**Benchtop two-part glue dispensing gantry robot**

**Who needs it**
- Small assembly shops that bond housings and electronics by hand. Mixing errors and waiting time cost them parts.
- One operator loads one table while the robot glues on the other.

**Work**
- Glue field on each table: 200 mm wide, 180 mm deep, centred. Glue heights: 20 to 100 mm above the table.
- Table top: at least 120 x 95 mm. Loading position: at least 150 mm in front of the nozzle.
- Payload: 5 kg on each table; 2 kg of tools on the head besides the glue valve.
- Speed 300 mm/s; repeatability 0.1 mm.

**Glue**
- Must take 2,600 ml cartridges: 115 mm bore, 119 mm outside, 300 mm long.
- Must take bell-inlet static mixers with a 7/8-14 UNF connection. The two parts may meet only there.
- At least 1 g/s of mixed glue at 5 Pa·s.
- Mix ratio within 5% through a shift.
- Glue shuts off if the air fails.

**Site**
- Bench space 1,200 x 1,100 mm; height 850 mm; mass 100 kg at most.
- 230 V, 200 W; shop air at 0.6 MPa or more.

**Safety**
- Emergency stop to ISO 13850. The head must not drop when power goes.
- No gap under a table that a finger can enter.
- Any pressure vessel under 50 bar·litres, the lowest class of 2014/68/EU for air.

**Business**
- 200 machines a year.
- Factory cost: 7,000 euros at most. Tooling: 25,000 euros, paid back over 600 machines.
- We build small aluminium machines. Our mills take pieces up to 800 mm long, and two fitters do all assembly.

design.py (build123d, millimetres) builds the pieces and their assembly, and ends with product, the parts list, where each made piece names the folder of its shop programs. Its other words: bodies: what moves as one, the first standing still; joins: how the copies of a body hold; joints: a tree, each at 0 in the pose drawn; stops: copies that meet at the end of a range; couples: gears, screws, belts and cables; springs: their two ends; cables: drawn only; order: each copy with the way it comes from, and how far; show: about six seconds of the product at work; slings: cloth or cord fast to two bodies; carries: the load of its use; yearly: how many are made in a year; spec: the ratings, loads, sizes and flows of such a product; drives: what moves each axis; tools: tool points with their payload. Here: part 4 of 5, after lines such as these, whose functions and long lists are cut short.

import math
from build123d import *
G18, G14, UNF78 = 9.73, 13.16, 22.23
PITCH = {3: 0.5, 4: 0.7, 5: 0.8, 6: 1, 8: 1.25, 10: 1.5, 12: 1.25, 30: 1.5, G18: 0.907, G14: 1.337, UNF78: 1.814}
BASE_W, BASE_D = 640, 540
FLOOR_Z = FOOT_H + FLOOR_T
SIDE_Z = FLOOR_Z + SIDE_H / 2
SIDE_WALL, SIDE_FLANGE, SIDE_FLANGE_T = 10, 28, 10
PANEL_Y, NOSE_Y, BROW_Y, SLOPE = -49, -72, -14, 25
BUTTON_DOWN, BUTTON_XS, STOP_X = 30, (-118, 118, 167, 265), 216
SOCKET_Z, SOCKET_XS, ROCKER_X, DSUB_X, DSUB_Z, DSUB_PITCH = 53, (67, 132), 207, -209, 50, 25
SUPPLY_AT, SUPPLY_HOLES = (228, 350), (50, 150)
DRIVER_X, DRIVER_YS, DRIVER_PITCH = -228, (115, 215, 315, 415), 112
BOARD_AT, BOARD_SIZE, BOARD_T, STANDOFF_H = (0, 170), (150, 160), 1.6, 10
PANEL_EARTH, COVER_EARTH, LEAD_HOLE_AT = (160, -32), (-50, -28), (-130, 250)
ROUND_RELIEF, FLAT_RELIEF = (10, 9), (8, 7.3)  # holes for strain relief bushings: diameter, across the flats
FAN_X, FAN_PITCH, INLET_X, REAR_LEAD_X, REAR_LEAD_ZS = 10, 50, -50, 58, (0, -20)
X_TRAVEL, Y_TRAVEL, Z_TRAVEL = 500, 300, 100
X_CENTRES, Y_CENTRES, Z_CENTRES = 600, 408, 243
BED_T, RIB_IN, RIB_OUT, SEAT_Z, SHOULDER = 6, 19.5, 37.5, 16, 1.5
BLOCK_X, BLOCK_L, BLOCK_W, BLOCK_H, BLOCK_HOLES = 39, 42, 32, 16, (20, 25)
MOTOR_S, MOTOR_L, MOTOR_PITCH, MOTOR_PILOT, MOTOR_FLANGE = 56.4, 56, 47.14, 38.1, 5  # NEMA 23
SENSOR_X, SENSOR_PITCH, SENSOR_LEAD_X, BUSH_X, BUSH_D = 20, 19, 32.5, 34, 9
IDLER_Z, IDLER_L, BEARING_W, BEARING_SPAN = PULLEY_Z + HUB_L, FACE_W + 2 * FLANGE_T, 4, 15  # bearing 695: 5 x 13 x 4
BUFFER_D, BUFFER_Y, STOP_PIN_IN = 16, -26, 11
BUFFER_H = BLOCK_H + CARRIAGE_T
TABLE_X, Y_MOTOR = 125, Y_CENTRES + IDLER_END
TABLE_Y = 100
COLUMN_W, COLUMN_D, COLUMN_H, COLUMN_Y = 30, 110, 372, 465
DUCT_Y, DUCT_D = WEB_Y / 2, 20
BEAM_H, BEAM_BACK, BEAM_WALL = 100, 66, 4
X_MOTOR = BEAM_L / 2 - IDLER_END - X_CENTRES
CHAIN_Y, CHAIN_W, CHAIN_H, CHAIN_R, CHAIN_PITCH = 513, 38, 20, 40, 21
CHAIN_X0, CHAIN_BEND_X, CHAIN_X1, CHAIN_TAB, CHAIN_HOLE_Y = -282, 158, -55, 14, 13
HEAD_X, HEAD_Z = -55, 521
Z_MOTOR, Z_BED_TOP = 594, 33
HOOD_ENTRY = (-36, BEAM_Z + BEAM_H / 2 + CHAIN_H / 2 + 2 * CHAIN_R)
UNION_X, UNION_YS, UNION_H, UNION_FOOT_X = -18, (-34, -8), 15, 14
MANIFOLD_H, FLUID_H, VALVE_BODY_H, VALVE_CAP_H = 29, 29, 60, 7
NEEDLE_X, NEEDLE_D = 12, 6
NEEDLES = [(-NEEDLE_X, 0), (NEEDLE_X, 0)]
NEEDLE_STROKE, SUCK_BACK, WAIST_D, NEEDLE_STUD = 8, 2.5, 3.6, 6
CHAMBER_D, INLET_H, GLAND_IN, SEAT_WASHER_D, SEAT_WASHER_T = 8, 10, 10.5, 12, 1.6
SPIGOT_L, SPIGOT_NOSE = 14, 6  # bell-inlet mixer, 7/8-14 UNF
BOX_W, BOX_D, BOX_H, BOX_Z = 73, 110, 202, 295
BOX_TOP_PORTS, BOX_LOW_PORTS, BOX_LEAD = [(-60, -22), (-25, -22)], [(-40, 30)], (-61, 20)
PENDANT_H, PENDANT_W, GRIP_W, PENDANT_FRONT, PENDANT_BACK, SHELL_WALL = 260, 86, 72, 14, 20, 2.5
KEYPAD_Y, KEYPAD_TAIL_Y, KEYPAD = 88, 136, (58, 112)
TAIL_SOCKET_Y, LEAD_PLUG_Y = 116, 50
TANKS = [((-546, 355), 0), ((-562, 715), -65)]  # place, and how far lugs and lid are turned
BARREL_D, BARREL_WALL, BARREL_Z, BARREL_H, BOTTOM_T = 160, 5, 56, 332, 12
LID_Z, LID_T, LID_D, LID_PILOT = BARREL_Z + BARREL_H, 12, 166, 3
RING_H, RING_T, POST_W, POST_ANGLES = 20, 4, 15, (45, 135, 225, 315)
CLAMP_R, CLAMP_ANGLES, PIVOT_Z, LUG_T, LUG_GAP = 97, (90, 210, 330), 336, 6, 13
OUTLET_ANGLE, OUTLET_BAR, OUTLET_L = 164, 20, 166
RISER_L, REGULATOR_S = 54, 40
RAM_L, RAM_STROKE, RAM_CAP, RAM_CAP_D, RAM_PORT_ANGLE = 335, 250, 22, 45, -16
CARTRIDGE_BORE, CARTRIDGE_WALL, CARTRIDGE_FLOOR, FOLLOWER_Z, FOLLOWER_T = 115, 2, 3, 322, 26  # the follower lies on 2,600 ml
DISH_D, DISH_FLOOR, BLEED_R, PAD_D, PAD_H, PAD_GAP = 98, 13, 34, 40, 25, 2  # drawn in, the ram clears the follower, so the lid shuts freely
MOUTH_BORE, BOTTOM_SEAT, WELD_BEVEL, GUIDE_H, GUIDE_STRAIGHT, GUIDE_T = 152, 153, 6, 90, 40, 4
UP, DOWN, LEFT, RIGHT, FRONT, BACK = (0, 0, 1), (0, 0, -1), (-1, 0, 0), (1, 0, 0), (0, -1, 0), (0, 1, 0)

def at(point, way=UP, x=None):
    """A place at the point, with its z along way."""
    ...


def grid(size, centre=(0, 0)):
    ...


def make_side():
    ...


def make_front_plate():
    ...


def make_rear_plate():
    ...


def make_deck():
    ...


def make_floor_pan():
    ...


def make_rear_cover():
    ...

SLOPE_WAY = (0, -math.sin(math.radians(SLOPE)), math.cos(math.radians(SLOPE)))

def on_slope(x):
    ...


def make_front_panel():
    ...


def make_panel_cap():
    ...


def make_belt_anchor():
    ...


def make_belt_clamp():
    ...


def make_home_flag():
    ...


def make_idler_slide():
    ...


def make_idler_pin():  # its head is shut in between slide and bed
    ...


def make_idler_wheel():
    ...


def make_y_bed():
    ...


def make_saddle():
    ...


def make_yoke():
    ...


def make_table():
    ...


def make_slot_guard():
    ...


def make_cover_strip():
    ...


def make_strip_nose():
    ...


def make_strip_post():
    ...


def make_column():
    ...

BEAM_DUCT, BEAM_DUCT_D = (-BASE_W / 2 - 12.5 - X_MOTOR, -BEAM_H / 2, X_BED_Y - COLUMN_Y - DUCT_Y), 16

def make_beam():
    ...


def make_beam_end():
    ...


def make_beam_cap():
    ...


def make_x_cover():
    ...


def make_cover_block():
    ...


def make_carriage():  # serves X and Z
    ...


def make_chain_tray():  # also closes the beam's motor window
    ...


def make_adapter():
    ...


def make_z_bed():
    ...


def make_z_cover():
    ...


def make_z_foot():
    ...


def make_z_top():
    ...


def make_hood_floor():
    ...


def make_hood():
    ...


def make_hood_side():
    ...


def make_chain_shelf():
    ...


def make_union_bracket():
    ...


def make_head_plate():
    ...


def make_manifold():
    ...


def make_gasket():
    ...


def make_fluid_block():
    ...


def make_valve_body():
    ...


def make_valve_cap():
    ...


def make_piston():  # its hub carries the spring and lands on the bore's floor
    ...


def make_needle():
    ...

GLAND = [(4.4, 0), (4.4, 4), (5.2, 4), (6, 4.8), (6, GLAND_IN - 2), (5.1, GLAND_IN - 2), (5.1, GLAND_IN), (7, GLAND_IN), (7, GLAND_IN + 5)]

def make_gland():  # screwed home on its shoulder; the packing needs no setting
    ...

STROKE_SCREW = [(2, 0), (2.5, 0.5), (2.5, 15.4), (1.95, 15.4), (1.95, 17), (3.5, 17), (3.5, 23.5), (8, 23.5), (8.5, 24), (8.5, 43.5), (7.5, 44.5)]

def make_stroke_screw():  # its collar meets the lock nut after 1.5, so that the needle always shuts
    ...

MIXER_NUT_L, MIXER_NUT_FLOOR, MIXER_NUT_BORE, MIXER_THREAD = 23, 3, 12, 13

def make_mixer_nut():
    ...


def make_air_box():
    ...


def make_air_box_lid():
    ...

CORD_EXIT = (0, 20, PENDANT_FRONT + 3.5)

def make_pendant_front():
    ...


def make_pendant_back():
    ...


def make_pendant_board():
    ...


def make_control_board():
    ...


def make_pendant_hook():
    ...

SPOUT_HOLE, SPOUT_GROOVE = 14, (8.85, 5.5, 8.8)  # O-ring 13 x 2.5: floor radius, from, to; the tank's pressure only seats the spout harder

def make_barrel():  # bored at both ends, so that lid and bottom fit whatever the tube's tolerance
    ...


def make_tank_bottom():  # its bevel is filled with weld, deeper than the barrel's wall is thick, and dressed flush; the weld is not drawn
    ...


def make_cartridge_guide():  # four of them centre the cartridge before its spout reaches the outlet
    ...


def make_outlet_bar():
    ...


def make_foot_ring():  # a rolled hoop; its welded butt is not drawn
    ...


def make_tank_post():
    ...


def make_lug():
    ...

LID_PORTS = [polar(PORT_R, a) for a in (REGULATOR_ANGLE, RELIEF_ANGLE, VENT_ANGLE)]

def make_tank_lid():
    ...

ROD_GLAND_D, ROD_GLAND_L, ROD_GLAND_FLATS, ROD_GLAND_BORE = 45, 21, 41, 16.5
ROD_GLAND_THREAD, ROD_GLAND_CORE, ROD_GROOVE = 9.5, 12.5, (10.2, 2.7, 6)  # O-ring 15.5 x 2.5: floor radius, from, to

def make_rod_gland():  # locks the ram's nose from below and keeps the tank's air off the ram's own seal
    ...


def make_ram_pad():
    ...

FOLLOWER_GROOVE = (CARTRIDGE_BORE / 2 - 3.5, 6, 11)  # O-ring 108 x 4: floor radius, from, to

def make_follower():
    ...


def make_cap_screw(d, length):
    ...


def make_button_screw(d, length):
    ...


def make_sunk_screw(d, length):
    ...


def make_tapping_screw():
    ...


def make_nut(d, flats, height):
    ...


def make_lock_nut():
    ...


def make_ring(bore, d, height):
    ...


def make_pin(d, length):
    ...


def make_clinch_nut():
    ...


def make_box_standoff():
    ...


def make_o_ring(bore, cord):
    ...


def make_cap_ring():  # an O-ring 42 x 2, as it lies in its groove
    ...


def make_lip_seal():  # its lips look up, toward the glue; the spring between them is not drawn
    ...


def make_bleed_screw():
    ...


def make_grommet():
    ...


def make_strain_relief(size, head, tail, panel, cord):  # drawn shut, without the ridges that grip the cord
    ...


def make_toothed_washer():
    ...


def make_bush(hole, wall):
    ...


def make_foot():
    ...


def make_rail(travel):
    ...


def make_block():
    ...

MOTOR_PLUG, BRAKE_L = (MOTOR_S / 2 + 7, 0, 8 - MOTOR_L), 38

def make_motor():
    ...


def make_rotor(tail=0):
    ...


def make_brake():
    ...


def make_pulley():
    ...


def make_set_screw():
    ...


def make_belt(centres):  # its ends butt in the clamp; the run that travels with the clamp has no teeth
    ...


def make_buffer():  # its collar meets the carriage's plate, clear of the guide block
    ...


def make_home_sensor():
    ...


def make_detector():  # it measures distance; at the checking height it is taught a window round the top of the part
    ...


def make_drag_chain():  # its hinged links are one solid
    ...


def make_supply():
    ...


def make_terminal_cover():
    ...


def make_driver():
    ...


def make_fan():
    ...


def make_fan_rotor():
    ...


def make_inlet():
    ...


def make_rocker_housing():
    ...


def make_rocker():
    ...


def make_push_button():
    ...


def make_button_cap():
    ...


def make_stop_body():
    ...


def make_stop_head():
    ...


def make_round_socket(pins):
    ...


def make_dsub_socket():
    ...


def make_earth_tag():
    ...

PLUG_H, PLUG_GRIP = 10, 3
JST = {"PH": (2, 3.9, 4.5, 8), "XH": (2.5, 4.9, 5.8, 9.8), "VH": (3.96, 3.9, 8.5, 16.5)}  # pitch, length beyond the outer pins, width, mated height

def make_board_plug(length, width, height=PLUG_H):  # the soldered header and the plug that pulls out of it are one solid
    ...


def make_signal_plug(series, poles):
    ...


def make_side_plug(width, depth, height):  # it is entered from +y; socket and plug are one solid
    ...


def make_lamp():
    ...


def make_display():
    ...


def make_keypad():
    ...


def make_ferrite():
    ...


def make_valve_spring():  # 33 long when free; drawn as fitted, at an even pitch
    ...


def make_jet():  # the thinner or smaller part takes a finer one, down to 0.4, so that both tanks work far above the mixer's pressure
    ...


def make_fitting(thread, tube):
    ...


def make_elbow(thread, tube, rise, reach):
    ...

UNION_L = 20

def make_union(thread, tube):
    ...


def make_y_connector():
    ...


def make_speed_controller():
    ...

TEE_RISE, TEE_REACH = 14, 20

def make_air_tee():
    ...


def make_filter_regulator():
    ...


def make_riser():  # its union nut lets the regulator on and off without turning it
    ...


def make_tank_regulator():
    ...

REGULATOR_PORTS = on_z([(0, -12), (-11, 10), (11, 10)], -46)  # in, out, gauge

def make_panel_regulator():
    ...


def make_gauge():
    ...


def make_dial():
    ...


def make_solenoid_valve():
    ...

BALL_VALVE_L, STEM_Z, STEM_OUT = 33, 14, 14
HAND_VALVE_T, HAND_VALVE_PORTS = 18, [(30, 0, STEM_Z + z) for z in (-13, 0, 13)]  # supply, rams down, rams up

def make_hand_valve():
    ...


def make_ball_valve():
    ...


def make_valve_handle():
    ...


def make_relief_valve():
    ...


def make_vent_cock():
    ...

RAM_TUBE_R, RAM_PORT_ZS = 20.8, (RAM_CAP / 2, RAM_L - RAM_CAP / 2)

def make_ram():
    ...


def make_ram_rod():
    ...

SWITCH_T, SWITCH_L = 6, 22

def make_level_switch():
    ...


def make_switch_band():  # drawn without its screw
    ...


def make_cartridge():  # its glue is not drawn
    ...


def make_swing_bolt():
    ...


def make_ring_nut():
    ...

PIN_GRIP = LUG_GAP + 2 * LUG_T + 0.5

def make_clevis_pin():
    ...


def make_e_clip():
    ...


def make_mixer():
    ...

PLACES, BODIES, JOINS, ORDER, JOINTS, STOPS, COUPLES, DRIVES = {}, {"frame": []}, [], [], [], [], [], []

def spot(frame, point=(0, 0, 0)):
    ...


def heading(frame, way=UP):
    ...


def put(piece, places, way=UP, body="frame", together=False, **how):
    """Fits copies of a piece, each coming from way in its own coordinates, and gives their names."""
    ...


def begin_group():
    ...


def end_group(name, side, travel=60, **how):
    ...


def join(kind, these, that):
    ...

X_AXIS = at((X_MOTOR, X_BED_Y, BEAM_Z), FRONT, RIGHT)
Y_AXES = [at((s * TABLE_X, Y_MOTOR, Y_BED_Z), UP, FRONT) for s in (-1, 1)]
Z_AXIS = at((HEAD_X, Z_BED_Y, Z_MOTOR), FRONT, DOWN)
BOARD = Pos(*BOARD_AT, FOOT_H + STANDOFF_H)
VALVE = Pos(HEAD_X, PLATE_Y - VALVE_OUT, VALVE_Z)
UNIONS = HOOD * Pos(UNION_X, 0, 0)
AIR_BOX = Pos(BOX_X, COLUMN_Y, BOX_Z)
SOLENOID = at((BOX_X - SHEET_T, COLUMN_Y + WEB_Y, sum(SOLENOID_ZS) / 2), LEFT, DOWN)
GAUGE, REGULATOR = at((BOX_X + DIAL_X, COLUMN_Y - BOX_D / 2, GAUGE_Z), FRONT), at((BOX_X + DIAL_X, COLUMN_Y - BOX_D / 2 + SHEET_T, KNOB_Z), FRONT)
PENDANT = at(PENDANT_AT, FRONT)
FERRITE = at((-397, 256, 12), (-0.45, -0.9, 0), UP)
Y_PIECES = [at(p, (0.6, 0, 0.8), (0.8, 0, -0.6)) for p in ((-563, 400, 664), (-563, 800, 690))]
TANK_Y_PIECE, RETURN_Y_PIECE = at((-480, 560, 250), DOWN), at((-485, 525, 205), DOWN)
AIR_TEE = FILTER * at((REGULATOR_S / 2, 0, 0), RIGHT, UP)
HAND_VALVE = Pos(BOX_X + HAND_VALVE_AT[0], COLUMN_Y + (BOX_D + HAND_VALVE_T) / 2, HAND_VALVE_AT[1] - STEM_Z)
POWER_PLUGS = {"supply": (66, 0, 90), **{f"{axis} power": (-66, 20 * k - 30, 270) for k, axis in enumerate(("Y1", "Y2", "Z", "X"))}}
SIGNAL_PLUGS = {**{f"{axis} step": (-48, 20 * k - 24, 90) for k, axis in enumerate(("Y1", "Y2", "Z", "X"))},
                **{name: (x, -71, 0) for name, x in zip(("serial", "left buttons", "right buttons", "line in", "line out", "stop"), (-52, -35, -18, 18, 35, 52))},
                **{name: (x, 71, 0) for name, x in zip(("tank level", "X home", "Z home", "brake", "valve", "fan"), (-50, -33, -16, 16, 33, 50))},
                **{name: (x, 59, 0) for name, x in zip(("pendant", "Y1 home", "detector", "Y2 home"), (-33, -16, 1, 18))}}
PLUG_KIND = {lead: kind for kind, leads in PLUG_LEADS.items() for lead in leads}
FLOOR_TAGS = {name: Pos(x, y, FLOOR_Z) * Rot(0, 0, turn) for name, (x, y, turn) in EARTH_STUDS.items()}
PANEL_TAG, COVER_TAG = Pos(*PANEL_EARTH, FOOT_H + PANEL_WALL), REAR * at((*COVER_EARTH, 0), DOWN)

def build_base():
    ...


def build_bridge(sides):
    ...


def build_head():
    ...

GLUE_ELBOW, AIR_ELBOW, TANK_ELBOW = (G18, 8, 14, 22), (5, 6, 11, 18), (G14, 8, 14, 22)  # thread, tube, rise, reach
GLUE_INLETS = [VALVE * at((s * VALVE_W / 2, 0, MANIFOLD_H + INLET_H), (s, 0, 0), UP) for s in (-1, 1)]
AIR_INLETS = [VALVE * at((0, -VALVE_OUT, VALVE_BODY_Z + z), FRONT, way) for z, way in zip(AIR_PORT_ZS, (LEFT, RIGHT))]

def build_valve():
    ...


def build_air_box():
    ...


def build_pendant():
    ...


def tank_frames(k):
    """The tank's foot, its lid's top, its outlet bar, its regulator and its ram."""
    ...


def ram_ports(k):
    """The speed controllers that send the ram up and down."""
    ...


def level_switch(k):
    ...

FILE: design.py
def cock(name, piece, frame, shut=False, way=UP):
    stem = frame * at((0, STEM_OUT, STEM_Z), BACK, LEFT if shut else UP)
    parts = [put(piece, frame, way), put(f"{piece} handle", stem, body=name, together=True)]
    JOINTS.append({"name": name, "type": "hinge", "on": "frame", "moves": name, "at": spot(stem), "axis": heading(stem, UP if shut else DOWN), "range": [0, 90], "holds_by": parts})


def ball_valve(name, frame, fitting, shut=False):
    cock(name, "Ball valve", frame, shut)
    put(fitting, frame * Pos(0, 0, BALL_VALVE_L))


def build_tank(k):
    foot, lid, outlet, regulator, ram = tank_frames(k)
    letter = "AB"[k]
    name = f"ram {letter}"
    clamps = [lid * Rot(0, 0, a) * Pos(CLAMP_R, 0, PIVOT_Z - LID_Z - LID_T) for a in CLAMP_ANGLES]
    begin_group()
    barrel = put("Barrel", foot * Pos(0, 0, BARREL_Z))
    floor = foot * Pos(0, 0, BARREL_Z + BOTTOM_T)
    begin_group()
    bottom = put("Tank bottom", foot * Pos(0, 0, BARREL_Z))
    join("weld", put("Cartridge guide", [floor * Rot(0, 0, a) * at((0, GUIDE_T / 2, 0), FRONT) for a in POST_ANGLES], BACK), bottom)
    end_group(f"bottom {k + 1}", DOWN, GUIDE_H + 20)
    lugs = put("Lug", [c * at((0, y, 0), FRONT) for c in clamps for y in (-LUG_GAP / 2, LUG_GAP / 2 + LUG_T)], RIGHT)
    join("weld", [bottom, barrel], put("Outlet bar", outlet, DOWN))  # one tight seam all round the bar
    posts = put("Tank post", [foot * Rot(0, 0, a) * at((BARREL_D / 2 - RING_T - 0.4, 0, (RING_H + BARREL_Z) / 2), RIGHT) for a in POST_ANGLES], FRONT)
    join("weld", [bottom] + lugs + posts, barrel)
    join("weld", posts, put("Foot ring", foot, DOWN))
    put("Swing bolt", clamps, RIGHT)
    pins = [c * at((0, -LUG_GAP / 2 - LUG_T, 0), FRONT) for c in clamps]
    put("Clevis pin", pins, travel=35)
    put("E-clip", [p * Pos(0, 0, -PIN_GRIP - 1) * Rot(0, 0, 180) for p in pins], LEFT, travel=20)
    ball_valve(f"drain {letter}", outlet * at((OUTLET_L / 2, 0, 0), RIGHT, DOWN), "Glue fitting", shut=True)
    ball_valve(f"outlet {letter}", outlet * at((-OUTLET_L / 2, 0, 0), LEFT, FRONT), "Glue fitting" if k else "Tank elbow")
    put("Outlet ring", foot * Pos(0, 0, BARREL_Z + sum(SPOUT_GROOVE[1:]) / 2), travel=340)

    begin_group()
    cartridge, plunger, plate = put("Cartridge", floor), f"follower {letter}", foot * Pos(0, 0, FOLLOWER_Z)
    begin_group()
    follower = put("Follower", plate, body=plunger)
    ring = put("Follower ring", plate * Pos(0, 0, sum(FOLLOWER_GROOVE[1:]) / 2), DOWN, plunger)
    end_group(plunger, UP)
    put("Bleed washer", plate * Pos(BLEED_R, 0, DISH_FLOOR), body=plunger)
    put("Bleed screw", plate * Pos(BLEED_R, 0, DISH_FLOOR + 1), body=plunger)
    end_group(f"cartridge {k + 1}", UP, 345)
    join("rests", cartridge, bottom)

    begin_group()
    put("Tank lid", lid * Pos(0, 0, -LID_T))
    put("Lid ring", lid * Pos(0, 0, 1.15 - LID_T), DOWN)
    for piece, port in zip(("Riser", "Relief valve"), LID_PORTS):
        put(piece, lid * Pos(*port, 0))
    put("Tank regulator", regulator * at((0, 0, 0), RIGHT, UP), RIGHT)
    ball_valve(f"air cock {letter}", regulator * Pos(0, 0, REGULATOR_S / 2) * Rot(0, 0, -90), "Air fitting")
    cylinder = put("Ram", ram, travel=90)
    ram_rod = put("Ram rod", ram * Pos(0, 0, -PAD_GAP), body=name, together=True)
    gland = foot * Pos(0, 0, LID_Z - LID_PILOT - ROD_GLAND_L)
    put("Nose ring", gland * Pos(0, 0, ROD_GLAND_L + 0.75), DOWN)
    begin_group()
    put("Rod gland", gland)
    put("Rod ring", gland * Pos(0, 0, sum(ROD_GROOVE[1:]) / 2), DOWN)
    end_group(f"rod gland {k + 1}", DOWN)
    pad = put("Ram pad", plate * Pos(0, 0, DISH_FLOOR), DOWN, name)
    put("Speed controller", ram_ports(k), travel=15)
    put("Vent cock", lid * Pos(*LID_PORTS[2], 0))
    switch = put("Level switch", level_switch(k), RIGHT, travel=10)
    join("clamp", [cylinder, switch], put("Switch band", level_switch(k), in_place="wound"))
    end_group(f"lid {k + 1}", UP, 100)
    # Two turns free a ring nut, and its bolt swings out of the lid's slot; both are fixed as tightened
    put("Ring nut", [c * Pos(0, 0, LID_Z + LID_T - PIVOT_Z) * Rot(0, 0, RAM_PORT_ANGLE - a - TANKS[k][1]) for c, a in zip(clamps, CLAMP_ANGLES)], travel=28)
    end_group(f"tank {k + 1}", LEFT)
    ends, empty = [-PAD_GAP, RAM_STROKE - PAD_GAP], FOLLOWER_Z - BARREL_Z - BOTTOM_T - CARTRIDGE_FLOOR
    JOINTS.append({"name": name, "type": "slide", "on": "frame", "moves": name, "at": spot(ram), "axis": DOWN, "range": ends})
    STOPS.extend({"joint": name, "at": end, "between": [ram_rod, cylinder]} for end in ends)
    # The ram presses all the time, and the valve lets it advance; the hand valve draws it back.
    DRIVES.append({"joint": name, "by": [cylinder, ram_rod], "rated": 500, "peak": 750, "speed": 50})  # bore 40 at 0.4 and 0.6 MPa
    # The follower's slide is its distance from the pad: nothing while the ram pushes, and the whole stroke once the ram has gone back without it.
    JOINTS.append({"name": plunger, "type": "slide", "on": name, "moves": plunger, "at": spot(plate), "axis": DOWN, "range": [0, empty], "holds_by": [ring, cartridge]})
    STOPS.extend([{"joint": plunger, "at": 0, "between": [follower, pad]}, {"joint": plunger, "at": empty, "between": [follower, cartridge]}])


build_bridge(build_base())
build_head()
build_valve()
build_air_box()
build_pendant()
build_tank(0)
build_tank(1)
put("Y connector", Y_PIECES + [TANK_Y_PIECE, RETURN_Y_PIECE], LEFT, travel=20)


# Cables and hoses. A body's name in a way says what carries the points after it.

CABLES = []
BLACK, GREY, WHITE = "black rubber", "grey plastic", "white plastic"
PAIR = (("red plastic", -1), ("black plastic", 1))


def stations(way):
    body = "frame"
    for item in way:
        if isinstance(item, str):
            body = item
        else:
            yield body, Vector(*item[:3]), item[3] if len(item) > 3 else None


def lay(d, finish, through):
    kept = [b for a, b in zip([None] + through, through) if not a or (a[1] - b[1]).length > 0.5]
    CABLES.append({"d": d, "finish": finish, "through": [[body, [round(v, 2) for v in p], [round(v, 4) for v in w.normalized()]] for body, p, w in kept]})


def wire(d, finish, *way):
    """Straight runs between corners, which are rounded to 3.3 d or to a fourth number."""
    points = list(stations(way))
    through = [(*points[0][:2], points[1][1] - points[0][1])]
    for (_, a, _), (body, b, radius), (_, c, _) in zip(points, points[1:], points[2:]):
        u, v = (b - a).normalized(), (c - b).normalized()
        tangent = (radius or 3.3 * d) * math.tan(math.radians(u.get_angle(v) / 2))
        through += [(body, b - u * tangent, u), (body, b + v * tangent, v)]
    lay(d, finish, through + [(*points[-1][:2], points[-1][1] - points[-2][1])])


def hose(d, finish, *way):
    """A free curve through the points; a fourth entry is its direction there."""
    points = list(stations(way))
    lay(d, finish, [(body, p, Vector(*w) if w else (points[k + 1][1] - p).normalized() + (p - points[k - 1][1]).normalized()) for k, (body, p, w) in enumerate(points)])


def out_of(frame, point, way=UP):
    return *spot(frame, point), heading(frame, way)


def into(frame, point, way=UP):
    return *spot(frame, point), [-v for v in heading(frame, way)]


def from_plug(name, rise=10, aside=0):
    x, y, z = spot(BOARD, (*{**POWER_PLUGS, **SIGNAL_PLUGS}[name][:2], BOARD_T))
    height = JST[PLUG_KIND[name][0]][3] if name in PLUG_KIND else PLUG_H
    return [(x, y + aside, z + height), (x, y + aside, z + PLUG_H + rise)]


CHAIN_LOW, CHAIN_HIGH, ENTRY_X = HOOD_ENTRY[1] - 2 * CHAIN_R, HOOD_ENTRY[1], HEAD_X + HOOD_ENTRY[0]
GAP_X = -172  # between the drivers and the left Y bed


def up_column(x, aside, z):
    y = COLUMN_Y + DUCT_Y + aside
    return [(-285, y, z), (x, y, z), (x, y, z + 332 if z < SIDE_Z else z + 322)]


def through_chain(x, y):
    return [(x, y, 407), (x, y, CHAIN_LOW), *[(CHAIN_BEND_X + CHAIN_R, y, z, CHAIN_R) for z in (CHAIN_LOW, CHAIN_HIGH)], "head"]


def wire_mains():
    pin_y, tab_y, terminal_z = BASE_D - 30.5, PANEL_Y + 26, FLOOR_Z + 17.3

    def terminal(k):
        return [(SUPPLY_AT[0] + 9.5 * (k - 4), SUPPLY_AT[1] - y, terminal_z) for y in (135, 100)]

    def from_tag(tag):
        return [spot(tag, (x, 0, 2.7)) for x in (14, 28)]

    for k, (finish, x, z) in enumerate((("brown plastic", 57, SOCKET_Z + 5.5), ("blue plastic", 43, SOCKET_Z - 5.5))):
        wire(2.6, finish, (x, pin_y, SIDE_Z + 3), (x, 490, SIDE_Z + 3), (82 - 4 * k, 440, 31), (84 - 4 * k, 250, 31), (202, 60, z), (202, tab_y, z))
        wire(2.6, finish, (212, tab_y, z), (212, 60, z), *terminal(k))
    for name, way in {"inlet": [(60, 508, 48), (50, 498, 70), (50, 498, SIDE_Z + 7), (50, pin_y, SIDE_Z + 7)], "supply": terminal(2),
                      "rear cover": [(22, 522, 45), *from_tag(COVER_TAG)[::-1]], "front panel": [(186, 20, 50), (188, -26, 50), *from_tag(PANEL_TAG)[::-1]]}.items():
        wire(2.6, "#7fb52a plastic", *from_tag(FLOOR_TAGS[name]), *way)
    for finish, k, aside in ((BLACK, 4, 2.5), ("red plastic", 7, -2.5)):
        wire(3, finish, *from_plug("supply", aside=aside), (180 - 4 * aside, 170 + aside, 56), *terminal(k))


def wire_drives():
    top, outs = FLOOR_Z + 44, []
    for axis, y in zip(("Y1", "Y2", "Z", "X"), [y + 31 for y in DRIVER_YS]):
        wire(3.6, "red plastic", *from_plug(f"{axis} power", 12.5), (GAP_X - 4, y, 59), (GAP_X - 4, y, 84), (-202, y, 84), (-202, y, top))
        wire(3, GREY, *from_plug(f"{axis} step"), (GAP_X - 4, y + 7, 56), (GAP_X - 4, y + 7, 82), (-253, y, 82), (-253, y, top))
        outs.append([(-218, y, top), (-218, y, 100)])
    for out, axis, via in zip(outs, Y_AXES, ([(GAP_X, 330, 100), (GAP_X, 330, 46)], [(GAP_X, 290, 100), (GAP_X, 290, 46), (70, 340, 46)])):
        x, y, z = spot(axis, MOTOR_PLUG)
        wire(4.5, BLACK, *out, *via, (x, y - 35, z), (x, y, z))
    x, y, z = spot(Z_AXIS, MOTOR_PLUG)
    wire(4.5, BLACK, *outs[2], (-262, 460, 100), *up_column(-335, 2.4, 79), *through_chain(-250, 508), (ENTRY_X - 1.4, 508, CHAIN_HIGH),
         (ENTRY_X - 1.4, y, CHAIN_HIGH), (ENTRY_X - 1.4, y, z - 25), (x, y, z - 25), (x, y, z))
    x, y, z = spot(X_AXIS, MOTOR_PLUG)
    wire(4.5, BLACK, *outs[3], (-250, 470, 100), *up_column(-335, -2.4, 79), (-240, 485, 411), (-240, y, z), (x, y, z))


def wire_signals():
    def sensor(axis, behind):
        return [spot(axis, p) for p in ((SENSOR_LEAD_X, 0, -behind), (SENSOR_LEAD_X, 0, BED_T + 8), (SENSOR_X + 3.5, 0, BED_T + 8))]

    def to_bridge(name, k):
        return [*from_plug(name), (-70 + 3 * k, 500 + 3 * k, 56), (-180, 500 + 3 * k, 56), *up_column(-330.3, 2.8 * k - 4.2, 85)]

    for name, x, deep in [("left buttons" if x < STOP_X - 60 else "right buttons", x, 30) for x in BUTTON_XS] + [("stop", STOP_X, 40)]:
        button = at(on_slope(x), SLOPE_WAY)
        for finish, aside in PAIR + ((WHITE, -3), (GREY, 3)) * (name == "stop"):
            wire(1.6, finish, *from_plug(name, aside=0.8 * aside), (min(x, 220) + aside, 50, 54), *[spot(button, (2 * aside, 0, -z)) for z in (54, deep)])
    for name, x, y, z in (("serial", DSUB_X, 9, DSUB_Z), ("line in", SOCKET_XS[0], 15, SOCKET_Z), ("line out", SOCKET_XS[1], 15, SOCKET_Z)):
        wire(3, GREY, *from_plug(name), (x + 22, 30, z), (x + 22, -14, z), (x + 2.7, PANEL_Y + y + 7, z + 2.7), (x + 2.7, PANEL_Y + y, z + 2.7))
    for k, axis in enumerate(Y_AXES, 1):
        wire(2.5, GREY, *from_plug(f"Y{k} home"), *sensor(axis, 37))
    for finish, aside in PAIR:
        wire(1.6, finish, *from_plug("fan", aside=aside), (9 + aside, 490, 56), (9 + aside, BASE_D - 25, 56))
    wire(2.5, GREY, *to_bridge("X home", 0), (X_MOTOR + SENSOR_LEAD_X, 481, 407), *sensor(X_AXIS, 27))
    wire(2.5, GREY, *to_bridge("Z home", 1), *through_chain(-236, 503.5), *[(ENTRY_X + 2, y, CHAIN_HIGH + 1.3) for y in (503.5, 405)], (ENTRY_X + 2, 405, Z_MOTOR - SENSOR_LEAD_X), *sensor(Z_AXIS, 17))
    x, y, z = spot(Z_AXIS, (MOTOR_PLUG[0], 0, -MOTOR_L - 14))
    wire(2.5, GREY, *to_bridge("brake", 2), *through_chain(-228, 500), *[(ENTRY_X + 2, v, CHAIN_HIGH - 1.3) for v in (500, y)], (ENTRY_X + 2, y, z - 18), (x, y, z - 18), (x, y, z))
    wire(2.5, WHITE, *to_bridge("detector", 3), *through_chain(-222, 510.5), (-140, 512, CHAIN_HIGH, 20), (-135, 478, 632, 25), (-50, 432, 654, 80), (52, 380, 656, 60),
         "slide", (88, 318, 590, 50), (16, 314, 520, 60), (8, 318, 470), (-13, 318, 462), (-13, 318, 446))


def wire_outside():
    x, y, z = spot(AIR_BOX, (*BOX_LEAD, 0))
    for aside in (-1.2, 1.2):  # twin lead to the solenoid
        way = [(-REAR_LEAD_X, 480, SIDE_Z), (-REAR_LEAD_X, 585, SIDE_Z, 30), (-356, 560, 10, 45), (-383, 500, 126, 200), (x, y, z - 40, 100),
               (x, y, z + 20), spot(SOLENOID, (92, 27, 9)), spot(SOLENOID, (68, 27, 9))]
        wire(2.4, "black plastic", *[(u + aside, *rest) for u, *rest in from_plug("valve", 22) + way])
    wire(5, BLACK, *from_plug("pendant", 22), (-80, 228, 55), (*LEAD_HOLE_AT, 50), (*LEAD_HOLE_AT, 2.6), (-292, 232, 2.6, 150), (-455, 300, 2.6, 22), (-485, 250, 2.6, 22),
         spot(FERRITE, (0, 0, 34)), (*spot(FERRITE, (0, 0, -45)), 60), (*spot(PENDANT, (0, CORD_EXIT[1], 34)), 30), spot(PENDANT, (0, CORD_EXIT[1], 9)))
    for finish, aside in PAIR + ((WHITE, -3), (GREY, 3)):  # the lead's cores and the keypad's flat tail
        wire(1.1, finish, *[spot(PENDANT, p) for p in ((0.6 * aside, CORD_EXIT[1], 9), (aside, CORD_EXIT[1], 2.3), (aside, LEAD_PLUG_Y - 5, 2.3))])
    wire(0.3, GREY, *[spot(PENDANT, p) for p in ((0, KEYPAD_TAIL_Y, PENDANT_FRONT - 0.6), (0, KEYPAD_TAIL_Y, 0.9), (0, TAIL_SOCKET_Y + 2.75, 0.9))])
    for k, (aside, way) in enumerate(((-1.2, [(-515, 475, 425, 20), (-505, 485, 1.3, 40), (-440, 600, 1.3, 40)]), (1.2, [(-585, 840, 425, 20), (-580, 845, 1.3, 40), (-440, 810, 1.3, 60)]))):
        x, z = aside - REAR_LEAD_X, SIDE_Z + REAR_LEAD_ZS[1]  # a two-core lead to each level switch
        inside = [(u + aside, *rest) for u, *rest in from_plug("tank level", 15)]
        wire(2.4, GREY, *inside, (x, 480, z), (x, 590 + 4 * aside, z, 20), (-150, 612 + 4 * aside, 1.3, 40), *way[::-1], *[spot(level_switch(k), (RAM_TUBE_R + SWITCH_T / 2, 0, -v)) for v in (22, SWITCH_L / 2)])


def pipe_air():
    stem, left, right = (0, UP), (-6, DOWN), (6, DOWN)

    def leaving(piece, port):
        return [out_of(piece, (port[0], 0, z * port[1][2]), port[1]) for z in (6, 23)]

    def entering(piece, port):
        return [into(piece, (port[0], 0, z * port[1][2]), port[1]) for z in (23, 6)]

    low, (feed, out, gauge) = AIR_BOX * Pos(*BOX_LOW_PORTS[0], 0), [spot(REGULATOR, p) for p in REGULATOR_PORTS]
    supply, down, up = HAND_VALVE_PORTS
    hose(6, BLACK, out_of(AIR_TEE, (-TEE_REACH, 0, TEE_RISE), LEFT), (-353, 542, 275, DOWN), (-371.5, 518.5, 245), into(low, (0, 0, -UNION_L), DOWN))
    hose(6, BLACK, out_of(AIR_TEE, (TEE_REACH, 0, TEE_RISE), RIGHT), (-333, 538, 426, UP), into(HAND_VALVE, supply, RIGHT))
    hose(6, BLACK, out_of(HAND_VALVE, down, RIGHT), (-324, 529, 431, DOWN), (-330, 529, 250), (-352, 531, 100), (-378, 494, 60), (-411, 500, 125), *entering(TANK_Y_PIECE, stem))
    hose(6, BLACK, out_of(HAND_VALVE, up, RIGHT), (-315, 531, 435, DOWN), (-322, 536, 250), (-338, 545, 80), (-380, 505, 42), (-432, 505, 98), *entering(RETURN_Y_PIECE, stem))
    for k, (branch, via) in enumerate(((left, [(-492, 500, 340), (-498, 440, 428)]), (right, [(-468, 535, 265), (-455, 640, 340), (-490, 830, 400), (-508, 800, 440)]))):
        hose(6, WHITE, *leaving(RETURN_Y_PIECE, branch), *via, into(ram_ports(k)[0], (22, 0, 8), RIGHT))
    wire(6, WHITE, spot(low, (0, 0, UNION_L)), spot(low, (0, 0, feed[2] - BOX_Z)), feed)
    wire(4, WHITE, gauge, (gauge[0], 471, gauge[2]), spot(GAUGE, (0, 0, -61)), spot(GAUGE, (0, 0, -38)))
    wire(6, WHITE, out, (out[0], 478, out[2]), (-416, 482, 388), spot(SOLENOID, (0, 9, 63)), spot(SOLENOID, (0, 9, 28)))
    loops = ([(-159, 492, 602), (-150, 430, 632), "slide", (-135, 330, 612), (-118, 268, 545)],
             [(-142, 500, 616), (-92, 455, 648), (0, 410, 660), (56, 370, 648), "slide", (87, 310, 599), (30, 260, 542)])
    for port, top, y, loop, inlet in zip((-22, 22), BOX_TOP_PORTS, (524, 517), loops, AIR_INLETS):
        union = AIR_BOX * Pos(*top, BOX_H)
        wire(6, WHITE, spot(SOLENOID, (port, 9, 28)), spot(SOLENOID, (port, 9, 60)), spot(union, (0, 0, -45)), spot(union, (0, 0, -UNION_L)))
        hose(6, WHITE, out_of(union, (0, 0, UNION_L)), (top[0] - 322, 460, 569), (top[0] / 2 - 305, y - 18, 543), (CHAIN_X0, y, CHAIN_LOW + 3, (1, 0, -0.2)), (CHAIN_X0 + 30, y, CHAIN_LOW, RIGHT), (CHAIN_BEND_X, y, CHAIN_LOW, RIGHT),
             (CHAIN_BEND_X + CHAIN_R, y, CHAIN_LOW + CHAIN_R, UP), (CHAIN_BEND_X, y, CHAIN_HIGH, LEFT), "head", (-110, y, CHAIN_HIGH, LEFT), *loop,
             into(inlet, (AIR_ELBOW[3], 0, AIR_ELBOW[2]), RIGHT))
    for k, (piece, branch, via) in enumerate(zip(Y_PIECES, (left, right), ([(-560, 490, 370), (-617, 420, 503), (-613, 400, 581)], [(-495, 600, 430), (-510, 740, 500), (-540, 800, 570), (-576, 802, 635)]))):
        regulator = tank_frames(k)[3]
        own, other = (right, left) if k == 0 else (left, right)
        hose(6, WHITE, *leaving(TANK_Y_PIECE, branch), *via, *entering(piece, other))
        hose(6, WHITE, *leaving(piece, own), ((-594, 398, 600), (-598, 790, 622))[k], into(regulator, (0, 0, REGULATOR_S / 2 + BALL_VALVE_L + 17)))
        hose(6, WHITE, *leaving(piece, stem), into(ram_ports(k)[1], (22, 0, 8), RIGHT))


def pipe_glue():  # each hose has slack for the whole of X and Z
    a, b = [tank_frames(k)[2] * at((-OUTLET_L / 2 - BALL_VALVE_L, 0, 0), LEFT, FRONT) for k in (0, 1)]
    near, far = [UNIONS * at((0, y, UNION_H), RIGHT) for y in UNION_YS]
    mouth = (GLUE_ELBOW[3], 0, GLUE_ELBOW[2])
    hose(8, BLACK, out_of(a, (TANK_ELBOW[3], 0, TANK_ELBOW[2]), RIGHT), (-408, 390, 48), (-394, 440, 68), (-391, 556, 155), (-339, 742, 304), (-307, 704, 489), (-299, 589, 578),
         (-249, 480, 644), "head", (-160, 398, 651), into(near, (0, 0, -UNION_L), DOWN))
    hose(8, WHITE, out_of(b, (0, 0, 17)), (-290, 625, 60), (-206, 600, 133), (-183, 600, 196), (-210, 590, 259), (-255, 580, 297), (-330, 572, 400), (-320, 564, 502), (-285, 525, 585),
         (-240, 490, 638), "head", (-152, 416, 652), into(far, (0, 0, -UNION_L), DOWN))
    hose(8, BLACK, "head", out_of(near, (0, 0, UNION_L)), (-24, 327, 662, (0, -0.9, 0.45)), (-69, 299, 683, (-1, -0.05, 0.05)), (-139, 301, 663), "slide", (-163, 300, 620), (-134, 295, 558), into(GLUE_INLETS[0], mouth, RIGHT))
    hose(8, WHITE, "head", out_of(far, (0, 0, UNION_L)), (45, 400, 638), (62, 340, 603), "slide", (4, 274, 552), into(GLUE_INLETS[1], mouth, RIGHT))


wire_mains()
wire_drives()
wire_signals()
wire_outside()
pipe_air()
pipe_glue()


def copies(name, piece):
    return [place * piece for place in PLACES[name]]


if __name__ == "__main__":
    assembly = Compound(children=[
        *copies("Side", make_side()),  # Side
        *copies("Front plate", make_front_plate()),  # Front plate
        *copies("Rear plate", make_rear_plate()),  # Rear plate
        *copies("Deck", make_deck()),  # Deck
        *copies("Floor pan", make_floor_pan()),  # Floor pan
        *copies("Rear cover", make_rear_cover()),  # Rear cover
        *copies("Front panel", make_front_panel()),  # Front panel
        *copies("Panel cap", make_panel_cap()),  # Panel cap
        *copies("Belt anchor", make_belt_anchor()),  # Belt anchor
        *copies("Belt clamp", make_belt_clamp()),  # Belt clamp
        *copies("Home flag", make_home_flag()),  # Home flag
        *copies("Idler slide", make_idler_slide()),  # Idler slide
        *copies("Idler pin", make_idler_pin()),  # Idler pin
        *copies("Idler wheel", make_idler_wheel()),  # Idler wheel
        *copies("Y bed", make_y_bed()),  # Y bed
        *copies("Saddle", make_saddle()),  # Saddle
        *copies("Yoke", make_yoke()),  # Yoke
        *copies("Table", make_table()),  # Table
        *copies("Slot guard", make_slot_guard()),  # Slot guard
        *copies("Cover strip", make_cover_strip()),  # Cover strip
        *copies("Strip nose", make_strip_nose()),  # Strip nose
        *copies("Strip post", make_strip_post()),  # Strip post
        *copies("Column", make_column()),  # Column
        *copies("Beam", make_beam()),  # Beam
        *copies("Beam end", make_beam_end()),  # Beam end
        *copies("Beam cap", make_beam_cap()),  # Beam cap
        *copies("X cover", make_x_cover()),  # X cover
        *copies("Cover block", make_cover_block()),  # Cover block
        *copies("Carriage", make_carriage()),  # Carriage
        *copies("Chain tray", make_chain_tray()),  # Chain tray
        *copies("Adapter", make_adapter()),  # Adapter
        *copies("Z bed", make_z_bed()),  # Z bed
        *copies("Z cover", make_z_cover()),  # Z cover
        *copies("Z foot", make_z_foot()),  # Z foot
        *copies("Z top", make_z_top()),  # Z top
        *copies("Hood floor", make_hood_floor()),  # Hood floor
        *copies("Hood", make_hood()),  # Hood
        *copies("Hood side", make_hood_side()),  # Hood side
        *copies("Chain shelf", make_chain_shelf()),  # Chain shelf
        *copies("Union bracket", make_union_bracket()),  # Union bracket
        *copies("Head plate", make_head_plate()),  # Head plate
        *copies("Manifold", make_manifold()),  # Manifold
        *copies("Gasket", make_gasket()),  # Gasket
        *copies("Fluid block", make_fluid_block()),  # Fluid block
        *copies("Valve body", make_valve_body()),  # Valve body
        *copies("Valve cap", make_valve_cap()),  # Valve cap
        *copies("Piston", make_piston()),  # Piston
        *copies("Needle", make_needle()),  # Needle
        *copies("Gland", make_gland()),  # Gland
        *copies("Stroke screw", make_stroke_screw()),  # Stroke screw
        *copies("Mixer nut", make_mixer_nut()),  # Mixer nut
        *copies("Air box", make_air_box()),  # Air box
        *copies("Air box lid", make_air_box_lid()),  # Air box lid
        *copies("Pendant front", make_pendant_front()),  # Pendant front
        *copies("Pendant back", make_pendant_back()),  # Pendant back
        *copies("Pendant board", make_pendant_board()),  # Pendant board
        *copies("Control board", make_control_board()),  # Control board
        *copies("Pendant hook", make_pendant_hook()),  # Pendant hook
        *copies("Barrel", make_barrel()),  # Barrel
        *copies("Tank bottom", make_tank_bottom()),  # Tank bottom
        *copies("Outlet bar", make_outlet_bar()),  # Outlet bar
        *copies("Foot ring", make_foot_ring()),  # Foot ring
        *copies("Tank post", make_tank_post()),  # Tank post
        *copies("Lug", make_lug()),  # Lug
        *copies("Tank lid", make_tank_lid()),  # Tank lid
        *copies("Follower", make_follower()),  # Follower
        *copies("Cartridge guide", make_cartridge_guide()),  # Cartridge guide
        *copies("Rod gland", make_rod_gland()),  # Rod gland
        *copies("Ram pad", make_ram_pad()),  # Ram pad
        *copies("Cap screw M3x8", make_cap_screw(3, 8)),  # Cap screw M3x8
        *copies("Cap screw M3x12", make_cap_screw(3, 12)),  # Cap screw M3x12
        *copies("Cap screw M3x16", make_cap_screw(3, 16)),  # Cap screw M3x16
        *copies("Cap screw M4x12", make_cap_screw(4, 12)),  # Cap screw M4x12
        *copies("Cap screw M4x16", make_cap_screw(4, 16)),  # Cap screw M4x16
        *copies("Cap screw M4x18", make_cap_screw(4, 18)),  # Cap screw M4x18
        *copies("Cap screw M4x20", make_cap_screw(4, 20)),  # Cap screw M4x20
        *copies("Cap screw M4x25", make_cap_screw(4, 25)),  # Cap screw M4x25
        *copies("Cap screw M4x30", make_cap_screw(4, 30)),  # Cap screw M4x30
        *copies("Cap screw M4x35", make_cap_screw(4, 35)),  # Cap screw M4x35
        *copies("Cap screw M4x60", make_cap_screw(4, 60)),  # Cap screw M4x60
        *copies("Cap screw M5x12", make_cap_screw(5, 12)),  # Cap screw M5x12
        *copies("Cap screw M6x20", make_cap_screw(6, 20)),  # Cap screw M6x20
        *copies("Cap screw M6x40", make_cap_screw(6, 40)),  # Cap screw M6x40
        *copies("Button screw M3x6", make_button_screw(3, 6)),  # Button screw M3x6
        *copies("Button screw M3x8", make_button_screw(3, 8)),  # Button screw M3x8
        *copies("Button screw M4x5", make_button_screw(4, 5)),  # Button screw M4x5
        *copies("Button screw M4x6", make_button_screw(4, 6)),  # Button screw M4x6
        *copies("Button screw M4x8", make_button_screw(4, 8)),  # Button screw M4x8
        *copies("Button screw M4x10", make_button_screw(4, 10)),  # Button screw M4x10
        *copies("Sunk screw M4x12", make_sunk_screw(4, 12)),  # Sunk screw M4x12
        *copies("Sunk screw M5x16", make_sunk_screw(5, 16)),  # Sunk screw M5x16
        *copies("Tapping screw 2.9x13", make_tapping_screw()),  # Tapping screw 2.9x13
        *copies("Set screw M4x4", make_set_screw()),  # Set screw M4x4
        *copies("Lock nut M4", make_lock_nut()),  # Lock nut M4
        *copies("Nut M8", make_nut(8, 13, 6.8)),  # Nut M8
        *copies("Nut M3", make_nut(3, 5.5, 2.4)),  # Nut M3
        *copies("Valve stud", make_pin(3, 25)),  # Valve stud
        *copies("Washer M3", make_ring(3.2, 7, 0.5)),  # Washer M3
        *copies("Seat washer", make_ring(6.4, SEAT_WASHER_D, SEAT_WASHER_T)),  # Seat washer
        *copies("Dowel 8x35", make_pin(8, STOP_PIN_IN + BUFFER_H)),  # Dowel 8x35
        *copies("Dowel 3x10", make_pin(3, 10)),  # Dowel 3x10
        *copies("Dowel 5x20", make_pin(5, 20)),  # Dowel 5x20
        *copies("Clinch nut", make_clinch_nut()),  # Clinch nut
        *copies("Clinch stud", make_pin(4, 12)),  # Clinch stud
        *copies("Clinch standoff", make_ring(3, 4.2, STANDOFF_H)),  # Clinch standoff
        *copies("Bearing inner ring", make_ring(5, 7.6, BEARING_W)),  # Bearing inner ring
        *copies("Bearing outer ring", make_ring(8, 13, BEARING_W)),  # Bearing outer ring
        *copies("E-clip", make_e_clip()),  # E-clip
        *copies("Piston ring", make_o_ring(18, 2)),  # Piston ring
        *copies("Cap ring", make_cap_ring()),  # Cap ring
        *copies("Outlet ring", make_o_ring(13, 2.5)),  # Outlet ring
        *copies("Nose ring", make_o_ring(35, 2)),  # Nose ring
        *copies("Rod ring", make_o_ring(15.5, 2.5)),  # Rod ring
        *copies("Lid ring", make_o_ring(150, 3)),  # Lid ring
        *copies("Follower ring", make_o_ring(108, 4)),  # Follower ring
        *copies("Box standoff", make_box_standoff()),  # Box standoff
        *copies("Grommet", make_grommet()),  # Grommet
        *copies("Round strain relief", make_strain_relief(ROUND_RELIEF, 5.6, 8.4, 2, (5, 5))),  # Round strain relief
        *copies("Flat strain relief", make_strain_relief(FLAT_RELIEF, 4.8, 7.2, 1.6, (5, 2.6))),  # Flat strain relief
        *copies("Side bush", make_bush(DUCT_D, SIDE_WALL)),  # Side bush

        *copies("Beam bush", make_bush(BEAM_DUCT_D, BEAM_WALL)),  # Beam bush
        *copies("Lead bush", make_bush(BUSH_D, BED_T)),  # Lead bush
        *copies("Foot", make_foot()),  # Foot
        *copies("X rail", make_rail(X_TRAVEL)),  # X rail
        *copies("X block", make_block()),  # X block
        *copies("X belt", make_belt(X_CENTRES)),  # X belt
        *copies("Y rail", make_rail(Y_TRAVEL)),  # Y rail
        *copies("Y block", make_block()),  # Y block
        *copies("Y belt", make_belt(Y_CENTRES)),  # Y belt
        *copies("Z rail", make_rail(Z_TRAVEL)),  # Z rail
        *copies("Z block", make_block()),  # Z block
        *copies("Z belt", make_belt(Z_CENTRES)),  # Z belt
        *copies("Motor", make_motor()),  # Motor
        *copies("Motor rotor", make_rotor()),  # Motor rotor
        *copies("Z motor", make_motor()),  # Z motor
        *copies("Z motor rotor", make_rotor(BRAKE_L - 4)),  # Z motor rotor
        *copies("Z motor brake", make_brake()),  # Z motor brake
        *copies("Pulley", make_pulley()),  # Pulley
        *copies("Buffer", make_buffer()),  # Buffer
        *copies("Home sensor", make_home_sensor()),  # Home sensor
        *copies("Workpiece detector", make_detector()),  # Workpiece detector
        *copies("Drag chain", make_drag_chain()),  # Drag chain
        *copies("Power supply", make_supply()),  # Power supply
        *copies("Terminal cover", make_terminal_cover()),  # Terminal cover
        *copies("Driver", make_driver()),  # Driver
        *copies("Fan", make_fan()),  # Fan
        *copies("Fan rotor", make_fan_rotor()),  # Fan rotor
        *copies("Mains inlet", make_inlet()),  # Mains inlet
        *copies("Mains switch", make_rocker_housing()),  # Mains switch
        *copies("Mains switch rocker", make_rocker()),  # Mains switch rocker
        *copies("Push button", make_push_button()),  # Push button
        *copies("Push button cap", make_button_cap()),  # Push button cap
        *copies("Button nut", make_nut(19, 22, 3)),  # Button nut
        *copies("Stop button", make_stop_body()),  # Stop button
        *copies("Stop button head", make_stop_head()),  # Stop button head
        *copies("Stop button nut", make_ring(22, 28, 5)),  # Stop button nut
        *copies("Round socket", make_round_socket(4)),  # Round socket
        *copies("Output socket", make_round_socket(5)),  # Output socket
        *copies("Socket nut", make_nut(16, 19, 2.5)),  # Socket nut
        *copies("Serial socket", make_dsub_socket()),  # Serial socket
        *copies("Earth tag", make_earth_tag()),  # Earth tag
        *copies("Toothed washer", make_toothed_washer()),  # Toothed washer
        *copies("Power plug", make_board_plug(12, 8.6)),  # Power plug
        *copies("Signal plug XH2", make_signal_plug("XH", 2)),  # Signal plug XH2
        *copies("Signal plug XH3", make_signal_plug("XH", 3)),  # Signal plug XH3
        *copies("Signal plug XH4", make_signal_plug("XH", 4)),  # Signal plug XH4
        *copies("Signal plug XH5", make_signal_plug("XH", 5)),  # Signal plug XH5
        *copies("Signal plug PH2", make_signal_plug("PH", 2)),  # Signal plug PH2
        *copies("Signal plug PH3", make_signal_plug("PH", 3)),  # Signal plug PH3
        *copies("Signal plug PH4", make_signal_plug("PH", 4)),  # Signal plug PH4
        *copies("Signal plug PH5", make_signal_plug("PH", 5)),  # Signal plug PH5
        *copies("Signal plug PH6", make_signal_plug("PH", 6)),  # Signal plug PH6
        *copies("Signal plug VH2", make_signal_plug("VH", 2)),  # Signal plug VH2
        *copies("Display", make_display()),  # Display
        *copies("Keypad", make_keypad()),  # Keypad
        *copies("Tail socket", make_side_plug(19, 5.5, 1.9)),  # Tail socket
        *copies("Lead plug", make_side_plug(12, 10, 5)),  # Lead plug
        *copies("Pendant lamp", make_lamp()),  # Pendant lamp
        *copies("Ferrite", make_ferrite()),  # Ferrite
        *copies("Rod seal", make_ring(NEEDLE_D - 0.7, 11.4, 4)),  # Rod seal
        *copies("Packing", make_lip_seal()),  # Packing
        *copies("Bearing spacer", make_ring(5.1, 7, BEARING_SPAN - 2 * BEARING_W)),  # Bearing spacer
        *copies("Valve spring", make_valve_spring()),  # Valve spring
        *copies("Sealing nut", make_nut(5, 8, 8)),  # Sealing nut
        *copies("Glue elbow", make_elbow(*GLUE_ELBOW)),  # Glue elbow
        *copies("Air elbow", make_elbow(*AIR_ELBOW)),  # Air elbow
        *copies("Tank elbow", make_elbow(*TANK_ELBOW)),  # Tank elbow
        *copies("Mixer", make_mixer()),  # Mixer
        *copies("Jet", make_jet()),  # Jet
        *copies("Glue union", make_union(14, 8)),  # Glue union
        *copies("Glue union nut", make_nut(14, 17, 4)),  # Glue union nut
        *copies("Air union", make_union(12, 6)),  # Air union
        *copies("Air union nut", make_nut(12, 15, 4)),  # Air union nut
        *copies("Gauge", make_gauge()),  # Gauge
        *copies("Gauge dial", make_dial()),  # Gauge dial
        *copies("Gauge nut", make_ring(40, 46, 5)),  # Gauge nut
        *copies("Panel regulator", make_panel_regulator()),  # Panel regulator
        *copies("Regulator nut", make_ring(30, 40, 8)),  # Regulator nut
        *copies("Solenoid valve", make_solenoid_valve()),  # Solenoid valve
        *copies("Ball valve", make_ball_valve()),  # Ball valve
        *copies("Ball valve handle", make_valve_handle()),  # Ball valve handle
        *copies("Hand valve", make_hand_valve()),  # Hand valve
        *copies("Hand valve handle", make_valve_handle()),  # Hand valve handle
        *copies("Main cock", make_ball_valve()),  # Main cock
        *copies("Main cock handle", make_valve_handle()),  # Main cock handle
        *copies("Filter regulator", make_filter_regulator()),  # Filter regulator
        *copies("Air tee", make_air_tee()),  # Air tee
        *copies("Glue fitting", make_fitting(G14, 8)),  # Glue fitting
        *copies("Air fitting", make_fitting(G14, 6)),  # Air fitting
        *copies("Y connector", make_y_connector()),  # Y connector
        *copies("Speed controller", make_speed_controller()),  # Speed controller
        *copies("Riser", make_riser()),  # Riser
        *copies("Tank regulator", make_tank_regulator()),  # Tank regulator
        *copies("Relief valve", make_relief_valve()),  # Relief valve
        *copies("Vent cock", make_vent_cock()),  # Vent cock
        *copies("Ram", make_ram()),  # Ram
        *copies("Ram rod", make_ram_rod()),  # Ram rod
        *copies("Level switch", make_level_switch()),  # Level switch
        *copies("Switch band", make_switch_band()),  # Switch band
        *copies("Cartridge", make_cartridge()),  # Cartridge
        *copies("Bleed screw", make_bleed_screw()),  # Bleed screw
        *copies("Bleed washer", make_ring(5.3, 10, 1)),  # Bleed washer
        *copies("Swing bolt", make_swing_bolt()),  # Swing bolt
        *copies("Ring nut", make_ring_nut()),  # Ring nut
        *copies("Clevis pin", make_clevis_pin()),  # Clevis pin
    ])


EXTRUDED, PLATE, SHEET = "aluminium 6063-T6", "aluminium 6061-T6", "aluminium 5052-H32"
STAINLESS, FREE_STAINLESS = "stainless steel 304", "stainless steel 303"
BRIGHT, POLISHED, GREEN = "stainless steel", "polished stainless steel", "#128a55 anodised aluminium"
STEPPER = "NEMA stepper motor 23, 56 x 56, D shaft 8, 1.2 N m, 2.8 A, with plug"
SUPPLY = "switching power supply LRS-200-24, 230 V in, 24 V 8.8 A 200 W out"
BRAKED_STEPPER = STEPPER + " and spring-applied brake 1.5 N m 24 V"
JST_AMPS = {"PH": 2, "XH": 3, "VH": 10}


def made(folder, material, finish="anodised aluminium", **more):
    return {"folder": folder, "material": material, "finish": finish, **more}


def unit(name, material, finish, grams, *threads, **more):
    return {"bought": name, "material": material, "finish": finish, "grams": grams, "threads": list(threads), **more}


def female(d, start, end, pitch=None):
    start, end = [p if isinstance(p, tuple) else (0, 0, p) for p in (start, end)]
    return {"male": False, "d": d, "pitch": pitch or PITCH[d], "from": start, "to": end}


def male(*thread):
    return {**female(*thread), "male": True}


BLOCK_THREADS = [female(3, (x, y, BLOCK_H), (x, y, BLOCK_H - 4)) for x, y in grid(BLOCK_HOLES)]
REGULATOR_THREADS = [female(G14, (s * REGULATOR_S / 2, 0, 0), (s * REGULATOR_S / 4, 0, 0)) for s in (-1, 1)]
UNDER_NOZZLE = TABLE_Y - VALVE.position.Y
OVER_1, OVER_2, Z_DOWN, BEAD = -TABLE_X - HEAD_X, TABLE_X - HEAD_X, 82, 35
OPEN, SHUT = [{"valve A": stroke, "valve B": stroke} for stroke in (NEEDLE_STROKE, 0)]

product = {
    "name": "Twin-table two-part glue dispensing gantry robot",
    "yearly": 200,
    "pieces": {
        "Side": made("side", EXTRUDED),
        "Front plate": made("front_plate", PLATE),
        "Rear plate": made("rear_plate", PLATE),
        "Deck": made("deck", SHEET),
        "Floor pan": made("floor_pan", "steel DC01", "zinc steel"),
        "Rear cover": made("rear_cover", "steel DC01", "zinc steel"),
        "Front panel": made("front_panel", EXTRUDED),
        "Panel cap": made("panel_cap", STAINLESS, POLISHED),
        "Belt anchor": made("belt_anchor", PLATE),
        "Belt clamp": made("belt_clamp", PLATE),
        "Home flag": made("home_flag", STAINLESS, BRIGHT),
        "Idler slide": made("idler_slide", PLATE),
        "Idler pin": made("idler_pin", FREE_STAINLESS, BRIGHT),
        "Idler wheel": made("idler_wheel", PLATE),
        "Y bed": made("y_bed", EXTRUDED),
        "Saddle": made("saddle", PLATE),
        "Yoke": made("yoke", PLATE),
        "Table": made("table", PLATE),
        "Slot guard": made("slot_guard", SHEET),
        "Cover strip": made("cover_strip", EXTRUDED),
        "Strip nose": made("strip_nose", PLATE),
        "Strip post": made("strip_post", EXTRUDED),
        "Column": made("column", EXTRUDED),
        "Beam": made("beam", EXTRUDED),
        "Beam end": made("beam_end", PLATE),
        "Beam cap": made("beam_cap", SHEET),
        "X cover": made("x_cover", EXTRUDED),
        "Cover block": made("cover_block", PLATE),
        "Carriage": made("carriage", PLATE),
        "Chain tray": made("chain_tray", SHEET),
        "Adapter": made("adapter", PLATE),
        "Z bed": made("z_bed", EXTRUDED),
        "Z cover": made("z_cover", EXTRUDED),
        "Z foot": made("z_foot", PLATE),
        "Z top": made("z_top", PLATE),
        "Hood floor": made("hood_floor", PLATE),
        "Hood": made("hood", SHEET),
        "Hood side": made("hood_side", SHEET),
        "Chain shelf": made("chain_shelf", SHEET),
        "Union bracket": made("union_bracket", SHEET),
        "Head plate": made("head_plate", PLATE),
        "Manifold": made("manifold", PLATE, threads=[male(UNF78, -SPIGOT_L, -4)]),
        "Gasket": made("gasket", "rubber EPDM", "black rubber"),
        "Fluid block": made("fluid_block", FREE_STAINLESS, BRIGHT, threads=[female(12, (x, y, FLUID_H), (x, y, FLUID_H - 8)) for x, y in NEEDLES]),
        "Valve body": made("valve_body", PLATE, GREEN),
        "Valve cap": made("valve_cap", PLATE, GREEN, threads=[female(5, (x, y, VALVE_CAP_H), (x, y, 0)) for x, y in NEEDLES]),
        "Piston": made("piston", PLATE, threads=[female(4, 0, NEEDLE_STUD + 1.5)]),
        "Needle": made("needle", FREE_STAINLESS, BRIGHT, threads=[male(4, NEEDLE_STUD, 1.6)]),
        "Gland": made("gland", "brass C360", "brass", threads=[male(12, GLAND[2][1], GLAND[4][1])]),
        "Stroke screw": made("stroke_screw", FREE_STAINLESS, BRIGHT, threads=[male(5, 0, STROKE_SCREW[2][1])]),
        "Mixer nut": made("mixer_nut", PLATE, threads=[female(UNF78, MIXER_NUT_L, MIXER_NUT_L - 13)]),
        "Air box": made("air_box", SHEET),
        "Air box lid": made("air_box_lid", SHEET),
        "Pendant front": made("pendant_front", "PA12", "#7d84a3 paint"),
        "Pendant back": made("pendant_back", "PA12", "#6b6c70 paint"),
        "Pendant board": made("pendant_board", "FR4", "green plastic"),
        "Control board": made("control_board", "FR4", "green plastic"),
        "Pendant hook": made("pendant_hook", "mild steel S235", "black paint"),
        "Barrel": made("barrel", STAINLESS, POLISHED),
        "Tank bottom": made("tank_bottom", STAINLESS, BRIGHT),
        "Outlet bar": made("outlet_bar", STAINLESS, BRIGHT),
        "Foot ring": made("foot_ring", STAINLESS, POLISHED),
        "Tank post": made("tank_post", STAINLESS, POLISHED),
        "Lug": made("lug", STAINLESS, POLISHED),
        "Tank lid": made("tank_lid", STAINLESS, POLISHED),
        "Follower": made("follower", "acetal (POM)", "white plastic"),
        "Cartridge guide": made("cartridge_guide", STAINLESS, BRIGHT),
        "Rod gland": made("rod_gland", "brass C360", "brass"),
        "Ram pad": made("ram_pad", PLATE),
        "Cap screw M3x8": {"bought": "ISO4762 M3x8"},
        "Cap screw M3x12": {"bought": "ISO4762 M3x12"},
        "Cap screw M3x16": {"bought": "ISO4762 M3x16"},
        "Cap screw M4x12": {"bought": "ISO4762 M4x12"},
        "Cap screw M4x16": {"bought": "ISO4762 M4x16"},
        "Cap screw M4x18": {"bought": "ISO4762 M4x18"},
        "Cap screw M4x20": {"bought": "ISO4762 M4x20"},
        "Cap screw M4x25": {"bought": "ISO4762 M4x25"},
        "Cap screw M4x30": {"bought": "ISO4762 M4x30"},
        "Cap screw M4x35": {"bought": "ISO4762 M4x35"},
        "Cap screw M4x60": {"bought": "ISO4762 M4x60"},
        "Cap screw M5x12": {"bought": "ISO4762 M5x12"},
        "Cap screw M6x20": {"bought": "ISO4762 M6x20"},
        "Cap screw M6x40": {"bought": "ISO4762 M6x40"},
        "Button screw M3x6": {"bought": "ISO7380 M3x6", "finish": BRIGHT},
        "Button screw M3x8": {"bought": "ISO7380 M3x8", "finish": BRIGHT},
        "Button screw M4x5": {"bought": "ISO7380 M4x5", "finish": BRIGHT},
        "Button screw M4x6": {"bought": "ISO7380 M4x6", "finish": BRIGHT},
        "Button screw M4x8": {"bought": "ISO7380 M4x8", "finish": BRIGHT},
        "Button screw M4x10": {"bought": "ISO7380 M4x10", "finish": BRIGHT},
        "Sunk screw M4x12": {"bought": "ISO10642 M4x12", "finish": BRIGHT},
        "Sunk screw M5x16": {"bought": "ISO10642 M5x16", "finish": BRIGHT},
        "Tapping screw 2.9x13": {"bought": "TAPPING 2.9x13"},
        "Set screw M4x4": {"bought": "ISO4026 M4x4"},
        "Lock nut M4": {"bought": "ISO10511 M4"},
        "Nut M8": {"bought": "ISO4032 M8"},
        "Nut M3": {"bought": "ISO4032 M3"},
        "Valve stud": {"bought": "STUD M3x25"},
        "Washer M3": {"bought": "ISO7089 M3"},
        "Seat washer": {"bought": "ISO7089 M6", "material": STAINLESS, "finish": BRIGHT},
        "Dowel 8x35": {"bought": "ISO2338 8x35"},
        "Dowel 3x10": {"bought": "ISO2338 3x10"},
